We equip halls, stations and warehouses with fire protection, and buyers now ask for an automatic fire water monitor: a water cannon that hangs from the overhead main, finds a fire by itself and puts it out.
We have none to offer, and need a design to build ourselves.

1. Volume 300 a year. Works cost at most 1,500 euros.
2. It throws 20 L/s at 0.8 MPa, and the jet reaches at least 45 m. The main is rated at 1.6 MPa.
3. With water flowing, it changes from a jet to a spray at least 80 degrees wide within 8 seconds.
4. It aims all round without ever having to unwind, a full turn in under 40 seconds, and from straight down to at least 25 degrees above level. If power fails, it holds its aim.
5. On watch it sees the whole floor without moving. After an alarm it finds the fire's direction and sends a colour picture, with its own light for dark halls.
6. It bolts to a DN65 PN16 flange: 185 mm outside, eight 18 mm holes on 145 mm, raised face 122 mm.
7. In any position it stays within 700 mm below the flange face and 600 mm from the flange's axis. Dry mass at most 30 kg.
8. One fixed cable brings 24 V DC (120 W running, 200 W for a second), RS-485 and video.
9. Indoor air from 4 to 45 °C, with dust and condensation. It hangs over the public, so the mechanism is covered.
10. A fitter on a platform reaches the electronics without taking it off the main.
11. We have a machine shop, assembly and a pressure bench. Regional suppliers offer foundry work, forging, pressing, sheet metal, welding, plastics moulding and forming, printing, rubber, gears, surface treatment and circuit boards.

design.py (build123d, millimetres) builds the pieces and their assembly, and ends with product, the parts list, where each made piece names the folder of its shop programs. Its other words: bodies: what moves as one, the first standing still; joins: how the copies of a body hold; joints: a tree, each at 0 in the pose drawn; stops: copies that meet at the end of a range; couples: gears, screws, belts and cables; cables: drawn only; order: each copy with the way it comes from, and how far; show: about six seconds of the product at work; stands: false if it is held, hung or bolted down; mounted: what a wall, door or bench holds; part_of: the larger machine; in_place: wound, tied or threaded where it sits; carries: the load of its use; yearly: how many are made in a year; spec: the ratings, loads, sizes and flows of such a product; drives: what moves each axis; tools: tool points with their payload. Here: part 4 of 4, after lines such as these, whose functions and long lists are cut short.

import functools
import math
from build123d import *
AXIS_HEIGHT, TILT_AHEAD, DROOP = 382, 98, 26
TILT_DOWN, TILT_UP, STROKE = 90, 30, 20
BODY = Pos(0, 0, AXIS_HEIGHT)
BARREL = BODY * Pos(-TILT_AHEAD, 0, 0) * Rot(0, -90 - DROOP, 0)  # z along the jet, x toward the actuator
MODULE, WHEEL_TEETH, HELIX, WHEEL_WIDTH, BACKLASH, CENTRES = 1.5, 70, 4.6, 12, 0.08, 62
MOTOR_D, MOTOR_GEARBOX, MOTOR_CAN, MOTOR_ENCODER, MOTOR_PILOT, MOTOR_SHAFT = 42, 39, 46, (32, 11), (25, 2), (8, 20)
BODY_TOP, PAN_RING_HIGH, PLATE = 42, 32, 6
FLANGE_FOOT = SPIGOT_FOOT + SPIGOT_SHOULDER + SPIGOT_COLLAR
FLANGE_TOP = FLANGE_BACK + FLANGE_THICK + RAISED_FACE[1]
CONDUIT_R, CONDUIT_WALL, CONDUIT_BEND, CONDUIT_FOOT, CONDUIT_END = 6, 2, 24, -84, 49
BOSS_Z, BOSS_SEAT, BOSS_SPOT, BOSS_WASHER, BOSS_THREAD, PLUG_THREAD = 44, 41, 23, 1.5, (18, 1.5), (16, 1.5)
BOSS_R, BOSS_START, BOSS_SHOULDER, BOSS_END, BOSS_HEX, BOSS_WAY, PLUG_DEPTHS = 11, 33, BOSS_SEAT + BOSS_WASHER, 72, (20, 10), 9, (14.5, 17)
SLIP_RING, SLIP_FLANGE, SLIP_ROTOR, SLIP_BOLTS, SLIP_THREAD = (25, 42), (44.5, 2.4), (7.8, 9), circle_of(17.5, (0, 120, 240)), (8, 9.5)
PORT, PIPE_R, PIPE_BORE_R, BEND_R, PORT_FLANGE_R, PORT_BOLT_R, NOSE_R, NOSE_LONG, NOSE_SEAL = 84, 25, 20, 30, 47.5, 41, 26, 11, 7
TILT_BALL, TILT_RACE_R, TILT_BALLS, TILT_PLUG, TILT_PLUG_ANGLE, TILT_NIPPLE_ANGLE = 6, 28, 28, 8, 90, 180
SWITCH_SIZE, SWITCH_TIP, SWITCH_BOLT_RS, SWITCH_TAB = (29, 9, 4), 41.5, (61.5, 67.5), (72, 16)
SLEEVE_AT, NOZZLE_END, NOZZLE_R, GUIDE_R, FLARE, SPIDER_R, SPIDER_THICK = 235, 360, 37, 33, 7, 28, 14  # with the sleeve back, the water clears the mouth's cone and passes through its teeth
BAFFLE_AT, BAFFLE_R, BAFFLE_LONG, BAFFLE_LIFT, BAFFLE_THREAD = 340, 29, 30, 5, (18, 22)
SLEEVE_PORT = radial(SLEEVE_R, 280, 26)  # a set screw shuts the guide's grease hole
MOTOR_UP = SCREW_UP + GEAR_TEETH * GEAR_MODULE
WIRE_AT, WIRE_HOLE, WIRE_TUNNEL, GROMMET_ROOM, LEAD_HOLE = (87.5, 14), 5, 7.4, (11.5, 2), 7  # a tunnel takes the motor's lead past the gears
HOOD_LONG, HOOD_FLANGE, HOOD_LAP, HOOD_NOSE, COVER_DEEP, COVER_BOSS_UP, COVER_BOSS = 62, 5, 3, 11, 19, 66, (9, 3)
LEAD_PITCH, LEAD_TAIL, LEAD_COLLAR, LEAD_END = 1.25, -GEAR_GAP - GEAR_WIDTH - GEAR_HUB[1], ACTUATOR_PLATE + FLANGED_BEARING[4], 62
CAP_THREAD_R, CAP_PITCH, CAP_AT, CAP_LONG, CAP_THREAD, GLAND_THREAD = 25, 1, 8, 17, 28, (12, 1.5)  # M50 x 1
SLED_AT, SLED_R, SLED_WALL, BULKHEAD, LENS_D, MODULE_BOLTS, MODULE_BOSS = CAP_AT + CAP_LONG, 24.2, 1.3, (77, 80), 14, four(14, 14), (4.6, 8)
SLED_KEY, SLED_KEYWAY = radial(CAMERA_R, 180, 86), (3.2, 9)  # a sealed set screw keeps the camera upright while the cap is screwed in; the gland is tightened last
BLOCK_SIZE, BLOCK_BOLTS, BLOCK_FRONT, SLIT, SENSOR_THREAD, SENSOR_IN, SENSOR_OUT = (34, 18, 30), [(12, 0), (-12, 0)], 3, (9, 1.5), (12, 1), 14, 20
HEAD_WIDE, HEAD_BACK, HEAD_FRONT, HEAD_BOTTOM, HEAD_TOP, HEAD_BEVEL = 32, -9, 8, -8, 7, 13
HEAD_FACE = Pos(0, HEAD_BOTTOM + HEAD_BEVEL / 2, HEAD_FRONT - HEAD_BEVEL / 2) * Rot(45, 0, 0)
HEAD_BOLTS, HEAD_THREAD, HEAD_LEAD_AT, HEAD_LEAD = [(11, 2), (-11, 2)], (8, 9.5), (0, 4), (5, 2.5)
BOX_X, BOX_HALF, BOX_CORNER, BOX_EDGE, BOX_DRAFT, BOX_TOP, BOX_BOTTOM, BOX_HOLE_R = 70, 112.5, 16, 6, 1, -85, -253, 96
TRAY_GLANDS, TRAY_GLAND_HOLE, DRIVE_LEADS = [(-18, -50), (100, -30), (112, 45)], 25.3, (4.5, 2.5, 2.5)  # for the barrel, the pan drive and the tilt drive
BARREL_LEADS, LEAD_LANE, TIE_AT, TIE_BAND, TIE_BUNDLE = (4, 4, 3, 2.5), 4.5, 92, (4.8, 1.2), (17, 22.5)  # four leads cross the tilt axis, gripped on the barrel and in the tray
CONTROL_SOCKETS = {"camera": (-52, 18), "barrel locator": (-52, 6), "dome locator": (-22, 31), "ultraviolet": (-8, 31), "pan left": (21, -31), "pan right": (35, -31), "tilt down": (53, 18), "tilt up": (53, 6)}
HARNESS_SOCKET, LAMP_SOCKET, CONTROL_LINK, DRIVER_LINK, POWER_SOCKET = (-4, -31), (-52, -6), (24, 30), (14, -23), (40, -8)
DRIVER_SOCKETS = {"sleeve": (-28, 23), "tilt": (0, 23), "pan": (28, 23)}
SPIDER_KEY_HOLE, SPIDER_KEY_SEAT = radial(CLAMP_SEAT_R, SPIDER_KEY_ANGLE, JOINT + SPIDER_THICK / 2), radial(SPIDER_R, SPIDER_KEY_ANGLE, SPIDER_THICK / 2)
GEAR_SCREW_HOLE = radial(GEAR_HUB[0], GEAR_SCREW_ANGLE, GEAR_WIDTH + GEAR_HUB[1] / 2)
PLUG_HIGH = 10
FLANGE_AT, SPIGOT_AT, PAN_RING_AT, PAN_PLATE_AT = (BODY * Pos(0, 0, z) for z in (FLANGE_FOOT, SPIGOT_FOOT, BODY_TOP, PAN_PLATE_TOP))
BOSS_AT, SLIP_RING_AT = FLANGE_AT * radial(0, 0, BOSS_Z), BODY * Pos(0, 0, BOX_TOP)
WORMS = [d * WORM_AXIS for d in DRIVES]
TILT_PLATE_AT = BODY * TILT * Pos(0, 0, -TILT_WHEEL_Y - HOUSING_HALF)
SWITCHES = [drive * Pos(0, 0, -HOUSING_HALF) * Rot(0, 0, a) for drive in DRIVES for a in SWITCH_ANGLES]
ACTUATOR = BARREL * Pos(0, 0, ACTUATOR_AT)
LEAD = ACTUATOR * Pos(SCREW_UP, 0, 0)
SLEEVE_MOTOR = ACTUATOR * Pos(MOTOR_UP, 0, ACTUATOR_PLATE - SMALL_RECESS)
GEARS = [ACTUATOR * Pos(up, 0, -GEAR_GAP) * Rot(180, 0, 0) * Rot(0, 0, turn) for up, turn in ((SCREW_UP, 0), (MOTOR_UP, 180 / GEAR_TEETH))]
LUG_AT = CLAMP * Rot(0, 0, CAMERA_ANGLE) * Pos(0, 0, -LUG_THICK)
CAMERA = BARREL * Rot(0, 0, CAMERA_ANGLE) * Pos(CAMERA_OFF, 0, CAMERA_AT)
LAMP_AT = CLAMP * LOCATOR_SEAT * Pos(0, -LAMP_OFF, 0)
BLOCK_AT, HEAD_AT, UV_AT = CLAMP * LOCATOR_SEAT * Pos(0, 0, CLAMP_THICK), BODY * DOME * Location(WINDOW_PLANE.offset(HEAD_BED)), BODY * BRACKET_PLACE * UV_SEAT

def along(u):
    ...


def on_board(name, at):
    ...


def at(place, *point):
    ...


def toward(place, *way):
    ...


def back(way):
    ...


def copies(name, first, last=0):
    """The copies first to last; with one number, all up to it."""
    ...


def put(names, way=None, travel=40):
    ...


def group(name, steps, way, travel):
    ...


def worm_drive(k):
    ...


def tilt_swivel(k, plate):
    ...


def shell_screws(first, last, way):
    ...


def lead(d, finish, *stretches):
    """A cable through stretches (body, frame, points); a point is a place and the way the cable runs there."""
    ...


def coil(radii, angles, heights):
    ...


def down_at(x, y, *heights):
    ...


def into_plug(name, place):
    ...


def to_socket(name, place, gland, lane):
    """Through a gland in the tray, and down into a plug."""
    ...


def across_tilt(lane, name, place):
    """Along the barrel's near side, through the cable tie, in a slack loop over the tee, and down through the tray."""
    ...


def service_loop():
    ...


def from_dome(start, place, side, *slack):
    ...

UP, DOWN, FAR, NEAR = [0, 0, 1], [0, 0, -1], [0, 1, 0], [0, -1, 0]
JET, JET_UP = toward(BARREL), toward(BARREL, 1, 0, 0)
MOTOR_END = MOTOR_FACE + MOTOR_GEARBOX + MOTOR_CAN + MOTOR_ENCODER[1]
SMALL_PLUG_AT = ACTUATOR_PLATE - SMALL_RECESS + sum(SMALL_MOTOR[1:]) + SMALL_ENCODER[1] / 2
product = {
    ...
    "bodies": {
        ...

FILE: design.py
        "pan body": ["Pan body-1", "Pan race ring-1", "Lower bearing outer ring-1", "Upper bearing outer ring-1", "Pan seal-1", "Conduit bush-1", "Slip ring-1", "Pan plate-1", "Tilt plate-1", "Backing ring-1",
                     "Tray-1", "Barrel gland-1", "Carrier-1", "Carrier grommet-1", "Ultraviolet bracket-1", "Ultraviolet sensor-1", "Locator head-1", "Locator sensor-1", "Control board-1", "Driver board-1", "Power socket-1", "Lamp socket-1",
                     "Near shell-1", "Far shell-1", "Lower box-1", "Box gasket-1", "Dome-1", "Dome grommet-1", "Filter glass-1",
                     *[c for name, count in {"Tilt ball": 2 * TILT_BALLS, "Tilt ball plug": 2, "Grease nipple": 4, "Pan ring screw": 8, "Pan plate screw": 4, "Limit switch": 4, "Switch screw": 8, "Stop pin": 2,
                                             "Conduit seal": 2, "Slip ring screw": 3, "Wheel case": 2, "Wheel case screw": 6, "Nipple insert": 2, "Housing bung": 2,
                                             "Worm housing": 2, "Front bearing outer ring": 2, "Rear bearing outer ring": 2, "Bore circlip": 2, "Motor plate": 2, "Gearmotor": 2, "Motor screw": 8, "Motor plate screw": 4,
                                             "Housing screw": 4, "Housing dowel": 4, "Return bend": 2, "Port seal": 2, "Port screw": 8, "Tilt ring screw": 8, "Tilt race ring": 2, "Tilt felt ring": 2, "Clinch nut": 14,
                                             "Tray screw": 4, "Drive gland": 2, "Gland nut": 3, "Box spacer": 6, "Carrier screw": 6, "Sensor screw": 2, "Head screw": 2, "Standoff": 8, "Board screw": 8,
                                             "Sensor socket": 6, "Four-pole socket": 2, "Motor socket": 4, "Link socket": 2, "Shell washer": 14, "Shell screw": 14}.items() for c in copies(name, count)]],
        "barrel": ["Outlet tee-1", "Worm wheel-2", "Magnet-2", "Port seal-3", "Port seal-4", "Cable tie-1", "Barrel-1", "Stream shaper-1", "Nozzle body-1", "Spider-1", "Baffle stem-1", "Baffle nut-1", "Baffle-1", "Sleeve seal-1",
                   "Collar-1", "Pinch screw-1", "Actuator plate-1", "Sleeve motor-1", "Gear cover-1", "Lead grommet-1", "Actuator hood-1", "Camera tube-1", "Camera lug-1", "Glass seal-1", "Camera glass-1", "Camera sled-1",
                   "Camera module-1", "Lamp plate-1", "Lamp-1", "Camera cap-1", "Cap seal-1", "Gland-1", "Slit block-1", "Infrared sensor-1", "Filter glass-2",
                   "Tilt wheel dowel-1", "Striker pin-1", "Spider screw-1", "Tongue screw-1", "Screw guard-1", "Sled screw-1",
                   *[c for name, count in {"Tilt wheel screw": 6, "Joint seal": 3, "Vane": 2, "Actuator screw": 2, "Lead bearing outer ring": 2, "Sleeve motor screw": 4, "Cover insert": 4, "Case gasket": 2,
                                           "Guide band": 2, "Actuator dowel": 2, "Hood screw": 4, "Camera screw": 2, "Module screw": 4, "Lamp screw": 2, "Locator screw": 2}.items() for c in copies(name, count)]],
        "sleeve": ["Pattern sleeve-1", "Nozzle mouth-1", "Bumper-1", "Drive post-1", "Sleeve screw-1"],
        **{body: [f"{name}-{n}" for name in ("Worm", "Front bearing inner ring", "Rear bearing inner ring", "Shaft circlip", "Gearmotor shaft", "Coupling screw")] for n, body in ((1, "pan worm"), (2, "tilt worm"))},
        "lead screw": ["Lead screw-1", "Lead screw clip-1", "Stop nut-1", "Spur gear-1", "Gear screw-1", *copies("Lead bearing inner ring", 2)],
        "sleeve pinion": ["Sleeve motor shaft-1", "Spur gear-2", "Gear screw-2"],
    },
    "joins": [
        *[[f"Magnet-{n}", f"Worm wheel-{n}", "glue"] for n in (1, 2)],
        ["Hub dowel-1", "Inlet spigot-1", "press"],
        ["Tilt wheel dowel-1", "Outlet tee-1", "press"],
        *[[dowel, f"Worm housing-{k // 2 + 1}", "press"] for k, dowel in enumerate(copies("Housing dowel", 4))],
        *[[f"{end} bearing inner ring-{n}", f"Worm-{n}", "press"] for end in ("Front", "Rear") for n in (1, 2)],
        *[[f"{end} bearing inner ring-1", "Inlet spigot-1", "press"] for end in ("Lower", "Upper")],
        *[[f"Housing bung-{n}", f"Worm housing-{n}", "press"] for n in (1, 2)],
        *[[pin, "Tilt plate-1", "press"] for pin in copies("Stop pin", 2)],
        ["Striker pin-1", "Worm wheel-2", "press"],
        *[[dowel, "Collar-1", "press"] for dowel in copies("Actuator dowel", 2)],
        ["Conduit bush-1", "Pan body-1", "press"],
        ["Slip ring rotor-1", "Conduit-1", "glue"],  # silicone, which lets the rotor find its own centre
        # Medium thread locker. The cap screws in metal get it too, and aren't listed one by one
        *[[f"{inner}-1", f"{outer}-1", "glue"] for inner, outer in (("Spider screw", "Nozzle body"), ("Sleeve screw", "Pattern sleeve"), ("Sled screw", "Camera tube"), ("Infrared sensor", "Slit block"))],
        *[[f"{inner}-{n}", f"{outer}-{n}", "glue"] for inner, outer in (("Tilt ball plug", "Tilt race ring"), ("Coupling screw", "Worm"), ("Gear screw", "Spur gear")) for n in (1, 2)],
        *[[f"{inner}-1", f"{outer}-1", "glue"] for inner, outer in (("Outlet tee", "Barrel"), ("Barrel", "Stream shaper"), ("Stream shaper", "Nozzle body"), ("Pattern sleeve", "Nozzle mouth"),
                                                                    ("Baffle stem", "Spider"), ("Lead screw", "Stop nut"))],
        ["Bumper-1", "Nozzle mouth-1", "glue"],
        ["Drive post-1", "Pattern sleeve-1", "glue"],  # retaining compound; the lead screw keeps it in
        ["Collar-1", "Nozzle body-1", "clamp"],
        ["Cable tie-1", "Barrel-1", "tie"],
        ["Vane-1", "Vane-2", "weld"],  # TIG tacks
        ["Camera lug-1", "Camera tube-1", "weld"],  # TIG
        *[[insert, "Gear cover-1", "press"] for insert in copies("Cover insert", 4)],  # set in hot, which melts the knurl in
        *[[f"Nipple insert-{n}", f"Wheel case-{n}", "press"] for n in (1, 2)],
        *[[gasket, host, "glue"] for gasket, host in (("Case gasket-1", "Actuator plate-1"), ("Case gasket-2", "Actuator plate-1"), ("Box gasket-1", "Lower box-1"))],  # self-adhesive
        ["Filter glass-1", "Locator head-1", "glue"],
        ["Filter glass-2", "Slit block-1", "glue"],
        ["Locator sensor-1", "Locator head-1", "glue"],  # potted with its lead
        ["Dome-1", "Lower box-1", "glue"],  # solvent cement
        ["Locator head-1", "Dome-1", "glue"],  # adhesive sealant
        *[[nut, host, "press"] for nut, host in zip(copies("Clinch nut", 14), ["Tray-1"] * 12 + ["Ultraviolet bracket-1"] * 2)],
        *[[post, "Tray-1", "press"] for post in copies("Box spacer", 6)],
        *[[post, "Carrier-1", "press"] for post in copies("Standoff", 8)],
        *[[socket, "Control board-1", "solder"] for socket in ("Lamp socket-1", *copies("Sensor socket", 6), *copies("Four-pole socket", 2), "Motor socket-1", "Link socket-1")],
        *[[socket, "Driver board-1", "solder"] for socket in (*copies("Motor socket", 2, 4), "Link socket-2", "Power socket-1")],
    ],
    "joints": [
        {"name": "pan", "type": "hinge", "on": "inlet", "moves": "pan body", "at": at(PAN_RING_AT), "axis": UP},
        {"name": "tilt", "type": "hinge", "on": "pan body", "moves": "barrel", "at": at(BARREL), "axis": FAR, "range": [DROOP - TILT_DOWN, DROOP + TILT_UP]},
        {"name": "sleeve", "type": "slide", "on": "barrel", "moves": "sleeve", "at": at(along(SLEEVE_AT)), "axis": JET, "range": [0, STROKE]},
        *[{"name": name, "type": "hinge", "on": "pan body", "moves": name, "at": at(place), "axis": toward(place)} for name, place in zip(("pan worm", "tilt worm"), WORMS)],
        *[{"name": name, "type": "hinge", "on": "barrel", "moves": name, "at": at(place), "axis": JET} for name, place in (("lead screw", LEAD), ("sleeve pinion", SLEEVE_MOTOR))],
    ],
    "couples": [
        {"follows": "pan worm", "drive": "pan", "ratio": WHEEL_TEETH, "between": ["Worm-1", "Worm wheel-1"]},
        {"follows": "tilt worm", "drive": "tilt", "ratio": WHEEL_TEETH, "between": ["Worm-2", "Worm wheel-2"]},
        {"follows": "lead screw", "drive": "sleeve", "ratio": -360 / LEAD_PITCH, "between": ["Lead screw-1", "Drive post-1"]},
        {"follows": "sleeve pinion", "drive": "lead screw", "ratio": -1, "between": ["Spur gear-2", "Spur gear-1"]},
    ],
    "stops": [{"joint": "sleeve", "at": 0, "between": ["Pattern sleeve-1", "Nozzle body-1"]}, {"joint": "sleeve", "at": STROKE, "between": ["Drive post-1", "Stop nut-1"]},
              *[{"joint": "tilt", "at": end, "between": ["Striker pin-1", f"Stop pin-{n}"]} for n, end in ((1, DROOP - TILT_DOWN), (2, DROOP + TILT_UP))]],
    # 1.6 N m x 70 x 0.4 for the worm gives 45 N m, and the drivers' limit of 3 A twice that; the worms and the lead screw hold by themselves.
    "drives": [
        {"joint": "pan", "by": ["Gearmotor-1", "Gearmotor shaft-1"], "rated": 45, "peak": 90, "speed": 12, "brake": False},
        {"joint": "tilt", "by": ["Gearmotor-2", "Gearmotor shaft-2"], "rated": 45, "peak": 90, "speed": 12, "brake": False},
        {"joint": "sleeve", "by": ["Sleeve motor-1", "Sleeve motor shaft-1"], "rated": 250, "peak": 500, "speed": 4, "brake": False},
    ],
    "tools": [{"on": "Baffle-1", "at": at(along(BAFFLE_AT + BAFFLE_LONG)), "payload_kg": 1}],
    "carries": [{"on": ["Nozzle body-1"], "newtons": 1200, "way": back(JET)}],
    # Supply, from the wall box through the harness plug, the conduit and the slip ring, which has a lead to each board:
    #   24 V logic, 0.3 A, and lamp, 0.63 A: to the control board, which switches the lamp and makes 12 V (camera, ultraviolet tube) and 5 V (controller, encoders, switches, locators).
    #   24 V motors, 3.5 A running and 6.6 A peak, on cores of 1 mm2 with a slow 8 A fuse: through the panel's stop button, which cuts all three drives, to the driver board.
    # Pan and tilt gearmotors, 1.5 A and 3 A peak, with their encoders: one DRV8871 each, six-core leads to the driver board. No brakes.
    # Sleeve motor, 0.45 A, limited to 0.64 A, with its encoder: the third DRV8871, one six-core lead across the tilt axis, plugged at both ends.
    # Four Hall switches and two infrared locators, 5 V: three-core leads to three-pole plugs on the control board.
    # The ultraviolet tube and the camera, 12 V: screened three-core leads to four-pole plugs on the control board.
    # The lamp, 24 V: a two-core lead to a two-pole plug on the control board.
    # The ribbon carries the bridges' inputs and the encoders between the boards. RS-485 and video leave by the slip ring.
    "cables": [
        lead(5.5, "black rubber", ("inlet", BOSS_AT, down_at(0, 0, BOSS_END - 12, CONDUIT_BEND)), ("inlet", BODY, down_at(0, 0, FLANGE_FOOT + BOSS_Z - CONDUIT_BEND, BOX_TOP + SLIP_ROTOR[1]))),
        *[lead(4, "black rubber", ("pan body", SLIP_RING_AT, down_at(0, y, -SLIP_RING[1])), ("pan body", BODY, into_plug(name, place))) for y, name, place in ((-4, "control", HARNESS_SOCKET), (4, "driver", POWER_SOCKET))],
        lead(DRIVE_LEADS[0], "black rubber", ("pan body", WORMS[0], [(-MOTOR_ENCODER[0] / 2, 0, MOTOR_END - 5, -1, 0, 0), (-32, 0, MOTOR_END - 5, -1, 0, 0)]), ("pan body", BODY, to_socket("driver", DRIVER_SOCKETS["pan"], 1, 0))),
        lead(DRIVE_LEADS[0], "black rubber", ("pan body", WORMS[1], [(8, 0, MOTOR_END, 0, 0, 1)]), ("pan body", BODY, [(78, 39, -42, 0.2, 0, 1), (98, 37, -24, 1, 0, 0), *to_socket("driver", DRIVER_SOCKETS["tilt"], 2, 0)])),
        *[lead(DRIVE_LEADS[1], "grey PVC", ("pan body", SWITCHES[k], [(SWITCH_TIP + SWITCH_SIZE[0], 0, 2, 1, 0, 0)]), *detour, ("pan body", BODY, [*way, *to_socket("control", CONTROL_SOCKETS[name], 1 + k // 2, 1 + k % 2)]))
          for k, (name, detour, way) in enumerate((
              ("pan left", [], [(30, -98, 80, 1, 0, -0.1), *down_at(84, -70, 20)]),
              ("pan right", [], [(-40, 82, 78, 1, 0.3, -0.3), (20, 80, 64, 1, -0.2, -0.2), *down_at(85, 10, 10)]),
              ("tilt down", [("pan body", TILT_PLATE_AT, coil([81, 81, 81], [177, 135, 95], [2, 2, 2]))], [(-62, 69, 70, 1, 0, -0.3), (20, 69, 60, 1, 0, -0.1), *down_at(112, 50, -10)]),
              ("tilt up", [], [(-32, 65, 60, 1, 0, 0), (20, 65, 56, 1, 0, -0.1), *down_at(107, 50, -10)])))],
        lead(BARREL_LEADS[0], "black rubber", ("barrel", ACTUATOR, [(MOTOR_UP - 7, 7, SMALL_PLUG_AT, -1, 1, 0), *down_at(*WIRE_AT, SMALL_PLUG_AT - 8, -COVER_DEEP - 3), (68, 22, -40, -1, 0, -0.4)]),
             ("barrel", BARREL, [(46, 5, 150, -0.2, -0.8, -1), (27, -29, 118, -0.8, -0.6, -0.8)]), *across_tilt(0, "driver", DRIVER_SOCKETS["sleeve"])),

        lead(BARREL_LEADS[1], "black rubber", ("barrel", CAMERA, [(0, 0, BULKHEAD[0] - MODULE_BOSS[1] - 7, 0, 0, -1), (0, 0, CAP_AT - 22, 0, 0, -1)]), ("barrel", BARREL, [(8, -55.5, 107.5, -0.4, 0.9, 0.4)]), *across_tilt(1, "control", CONTROL_SOCKETS["camera"])),
        lead(BARREL_LEADS[2], "black rubber", ("barrel", BLOCK_AT, [(0, 0, -SENSOR_OUT, 0, 0, -1)]), ("barrel", BARREL, [(-26, 42, 184, -1, -1, -0.2), (-45, 0, 170, 0, -1, -0.5), (-23, -34, 132, 0.7, -0.4, -1)]), *across_tilt(2, "control", CONTROL_SOCKETS["barrel locator"])),
        lead(BARREL_LEADS[3], "black rubber", ("barrel", LAMP_AT, down_at(0, 0, 0, -PLATE - 4)), ("barrel", BARREL, [(-28, 44, 164, -1, -1, -0.2), (-45, 0, 154, 0, -1, -0.5), (-26, -34, 118, 0.7, -0.4, -1)]), *across_tilt(3, "control", LAMP_SOCKET)),
        from_dome(HEAD_AT * Pos(*HEAD_LEAD_AT, HEAD_BACK + HEAD_LEAD[1]), CONTROL_SOCKETS["dome locator"], -2, service_loop()),
        from_dome(UV_AT, CONTROL_SOCKETS["ultraviolet"], 2),
        lead(1, "grey PVC", ("pan body", on_board("control", CONTROL_LINK), [(0, 0, PLUG_HIGH, 0, 0, 1), (0, 18, PLUG_HIGH + 16, 0, 1, 0)]), ("pan body", on_board("driver", DRIVER_LINK), [(0, 0, PLUG_HIGH, 0, 0, -1)])),
    ],
    "order": [
        put("Inlet flange-1"),
        put("Boss washer-1", toward(BOSS_AT), 60), *group("boss", [put("Plug boss-1"), put("Boss seal-1", back(toward(BOSS_AT)), 20)], toward(BOSS_AT), 70),
        *group("spigot", [put("Inlet spigot-1"), put("Hub dowel-1", UP, 30), put("Spigot seal-1", UP, 20)], DOWN, 30),
        *group("pan wheel case", [put("Wheel case-1"), put("Nipple insert-1", UP, 15), put("Grease nipple-3", UP, 15)], DOWN, 90),
        *group("pan wheel", [put("Worm wheel-1"), put("Magnet-1", DOWN, 10)], DOWN, 90),
        put(copies("Hub screw", 6), DOWN),
        *group("pan ring", [put("Pan race ring-1"), put(["Upper bearing inner ring-1", "Upper bearing outer ring-1"], UP), put("Pan plate-1", UP), put(copies("Pan plate screw", 4), UP),
                            put(copies("Limit switch", 2), UP, 20), put(copies("Switch screw", 4), UP, 20)], DOWN, 70),
        put(["Lower bearing inner ring-1", "Lower bearing outer ring-1"], DOWN), put("Spigot circlip-1", DOWN), put(copies("Wheel case screw", 3), DOWN),
        {"put": ["Conduit-1"], "path": [[-20, 0, 0], [0, 0, 370]]}, put("Harness plug-1", toward(BOSS_AT), 40),
        *group("pan body", [put("Pan body-1"), put("Pan seal-1", UP, 20), put("Conduit seal-1", UP, 80), put("Conduit bush-1", UP, 80), put("Port seal-1", FAR, 20), put("Port seal-2", NEAR, 20)], DOWN, 140),
        put(copies("Pan ring screw", 8), DOWN), put("Conduit seal-2", DOWN, 20),
        *worm_drive(0),
        put("Return bend-1", FAR), put(copies("Port screw", 4), FAR),
        {"group": "tee", "steps": [
            put("Outlet tee-1"), put("Tilt wheel dowel-1", FAR), *group("tilt wheel case", [put("Wheel case-2"), put("Nipple insert-2", NEAR, 15), put("Grease nipple-4", NEAR, 15)], FAR, 70),
            put("Worm wheel-2", FAR, 70), put(["Magnet-2", "Striker pin-1"], FAR), put(copies("Tilt wheel screw", 6), FAR),
            *tilt_swivel(0, [put("Tilt plate-1", NEAR), put([*copies("Limit switch", 3, 4), *copies("Stop pin", 2)], NEAR, 20), put(copies("Switch screw", 5, 8), NEAR, 20)]),
            put(copies("Wheel case screw", 4, 6), FAR), *tilt_swivel(1, [put("Backing ring-1", FAR)])]},
        {"put": ["@tee"], "path": [[0, -NOSE_LONG - 1, 0], [-220, 0, 0]]},
        put(copies("Tilt ring screw", 4), FAR), put("Return bend-2", NEAR), put([*copies("Port screw", 5, 8), *copies("Tilt ring screw", 5, 8)], NEAR),
        *worm_drive(1),
        put("Joint seal-1", JET), put("Barrel-1", JET), put("Joint seal-2", JET),
        *group("shaper", [put("Stream shaper-1"), *group("vanes", [put("Vane-1"), put("Vane-2", JET, 60)], back(JET), 90), put("Joint seal-3", JET)], JET, 40),
        *group("nozzle", [put("Nozzle body-1"), put("Spider-1", back(JET), 50), put("Spider screw-1", toward(BARREL * SPIDER_KEY_HOLE), 20), {"put": copies("Guide band", 2), "in_place": "wound"},
                          *group("baffle", [put("Baffle stem-1"), put("Baffle nut-1", JET), put("Baffle-1", JET)], JET, 150), put("Sleeve seal-1", JET)], JET, 40),
        *group("collar", [
            put("Collar-1"), put(copies("Actuator dowel", 2), JET, 15),
            *group("actuator", [put("Actuator plate-1"), put("Tongue screw-1", NEAR, 10), put("Case gasket-1", back(JET), 10), put("Case gasket-2", JET, 10),
                                put(["Lead bearing inner ring-1", "Lead bearing outer ring-1"], back(JET), 20), put(["Lead bearing inner ring-2", "Lead bearing outer ring-2"], JET, 20),
                                put("Lead screw-1", JET), put("Lead screw clip-1", back(JET_UP), 20), put(["Sleeve motor-1", "Sleeve motor shaft-1"], JET), put(copies("Sleeve motor screw", 4), back(JET), 20),
                                put("Spur gear-1", back(JET), 20), put("Spur gear-2", back(JET), 20), *[put(f"Gear screw-{k + 1}", toward(p * GEAR_SCREW_HOLE), 15) for k, p in enumerate(GEARS)]], JET, 40),
            put(copies("Actuator screw", 2), back(JET)),
            *group("barrel locator", [put("Slit block-1"), put("Infrared sensor-1", back(JET)), put("Filter glass-2", JET, 10)], JET, 40), put("Lamp plate-1", back(JET)), put(copies("Locator screw", 2), back(JET)),
            put("Lamp-1", JET), put(copies("Lamp screw", 2), back(JET), 20),
            *group("camera", [put("Camera tube-1"), put("Camera lug-1", toward(LUG_AT, -1, 0, 0), 20), put("Glass seal-1", back(JET), 110), put("Camera glass-1", back(JET), 110),
                              put("Sled screw-1", toward(CAMERA * SLED_KEY), 10),
                              *group("sled", [put("Camera sled-1"), put("Camera module-1", back(JET), 80), put(copies("Module screw", 4), back(JET), 60)], back(JET), 110),
                              *group("cap", [put("Camera cap-1"), put("Cap seal-1", back(JET), 15), put("Gland-1", back(JET), 20)], back(JET), 40)], toward(LUG_AT, 1, 0, 0), 40),
            put(copies("Camera screw", 2), back(JET), 20)], JET, 180),
        put("Pinch screw-1", NEAR),
        *group("sleeve", [put("Pattern sleeve-1"), put("Drive post-1", JET_UP, 20), put("Sleeve screw-1", toward(BARREL * SLEEVE_PORT), 15)], JET, 150),
        put("Stop nut-1", JET, 20),
        *group("gear cover", [put("Gear cover-1"), put(copies("Cover insert", 4), JET, 15), put("Lead grommet-1", back(JET), 15)], back(JET), 30),
        put("Screw guard-1", JET, 80), put("Actuator hood-1", JET, 80), put(copies("Hood screw", 4), JET, 30),
        *group("mouth", [put("Nozzle mouth-1"), put("Bumper-1", JET, 60)], JET, 50),
        *group("tray", [put("Tray-1"), put(copies("Clinch nut", 4), FAR, 10), put(copies("Clinch nut", 5, 8), NEAR, 10),
                        put([*copies("Clinch nut", 9, 12), *copies("Box spacer", 6), *copies("Drive gland", 2), "Barrel gland-1"], UP, 15), put(copies("Gland nut", 3), DOWN, 15)], DOWN, 100),
        put(copies("Tray screw", 4), DOWN), put(["Slip ring-1", "Slip ring rotor-1"], DOWN), put(copies("Slip ring screw", 3), DOWN),
        *group("carrier", [
            put("Carrier-1"), put([*copies("Standoff", 8), "Carrier grommet-1"], DOWN, 20),
            *group("ultraviolet", [put("Ultraviolet bracket-1"), put(copies("Clinch nut", 13, 14), DOWN, 6), put("Ultraviolet sensor-1", DOWN), put(copies("Sensor screw", 2), UP)], DOWN, 60),
            put(copies("Carrier screw", 5, 6), UP, 20),
            *group("control board", [put("Control board-1"), put(["Lamp socket-1", *copies("Sensor socket", 6), *copies("Four-pole socket", 2), "Motor socket-1", "Link socket-1"], UP, 15)], UP, 150),
            *group("driver board", [put("Driver board-1"), put([*copies("Motor socket", 2, 4), "Link socket-2", "Power socket-1"], UP, 15)], UP, 150),
            put(copies("Board screw", 8), UP, 20)], DOWN, 40),
        put(copies("Carrier screw", 4), DOWN, 20),
        {"put": ["Cable tie-1"], "in_place": "tied"},
        put("Near shell-1", NEAR, 170), *shell_screws(1, 4, NEAR), put("Far shell-1", FAR, 170), *shell_screws(5, 8, FAR),
        *group("box", [
            put("Dome-1"), put("Dome grommet-1", DOWN, 10),
            *group("dome locator", [put("Locator head-1"), put("Locator sensor-1", back(toward(HEAD_AT * HEAD_FACE)), 15), put("Filter glass-1", toward(HEAD_AT * HEAD_FACE), 10)], toward(HEAD_AT), 20),
            put(copies("Head screw", 2), back(toward(HEAD_AT)), 20), put("Lower box-1", UP, 20), put("Box gasket-1", UP, 10)], DOWN, 310),
        *shell_screws(9, 14, DOWN),
    ],
    "show": [
        {"move": {"pan": -70, "tilt": DROOP + 10}, "seconds": 1.5},
        {"move": {"pan": 120}, "seconds": 2},
        {"move": {"pan": 40, "tilt": 5, "sleeve": STROKE}, "seconds": 1.3},
        {"move": {"tilt": -55, "sleeve": 0}, "seconds": 1.3},
        {"move": {"pan": 0, "tilt": 0}, "seconds": 1.2},
    ],
    "stands": False,
    "mounted": ["Inlet flange-1"],
    "part_of": "overhead fire main",
    "spec": {
        "grams": 26000,
        "volts": 24, "watts": 106,
        "mates": [["Inlet flange-1", "PCD 145"]],
        "loads": [{"in": name, "bar": 16} for name in ("Pan body-1", "Return bend-1", "Outlet tee-1", "Barrel-1")],
        "flows": [{"of": "water", "bar": 8, "in": at(FLANGE_AT, 0, 0, FLANGE_TOP - 3), "out": at(BARREL, BAFFLE_R + 2, 0, NOZZLE_END + 2), "bore": 3}],
    },
}
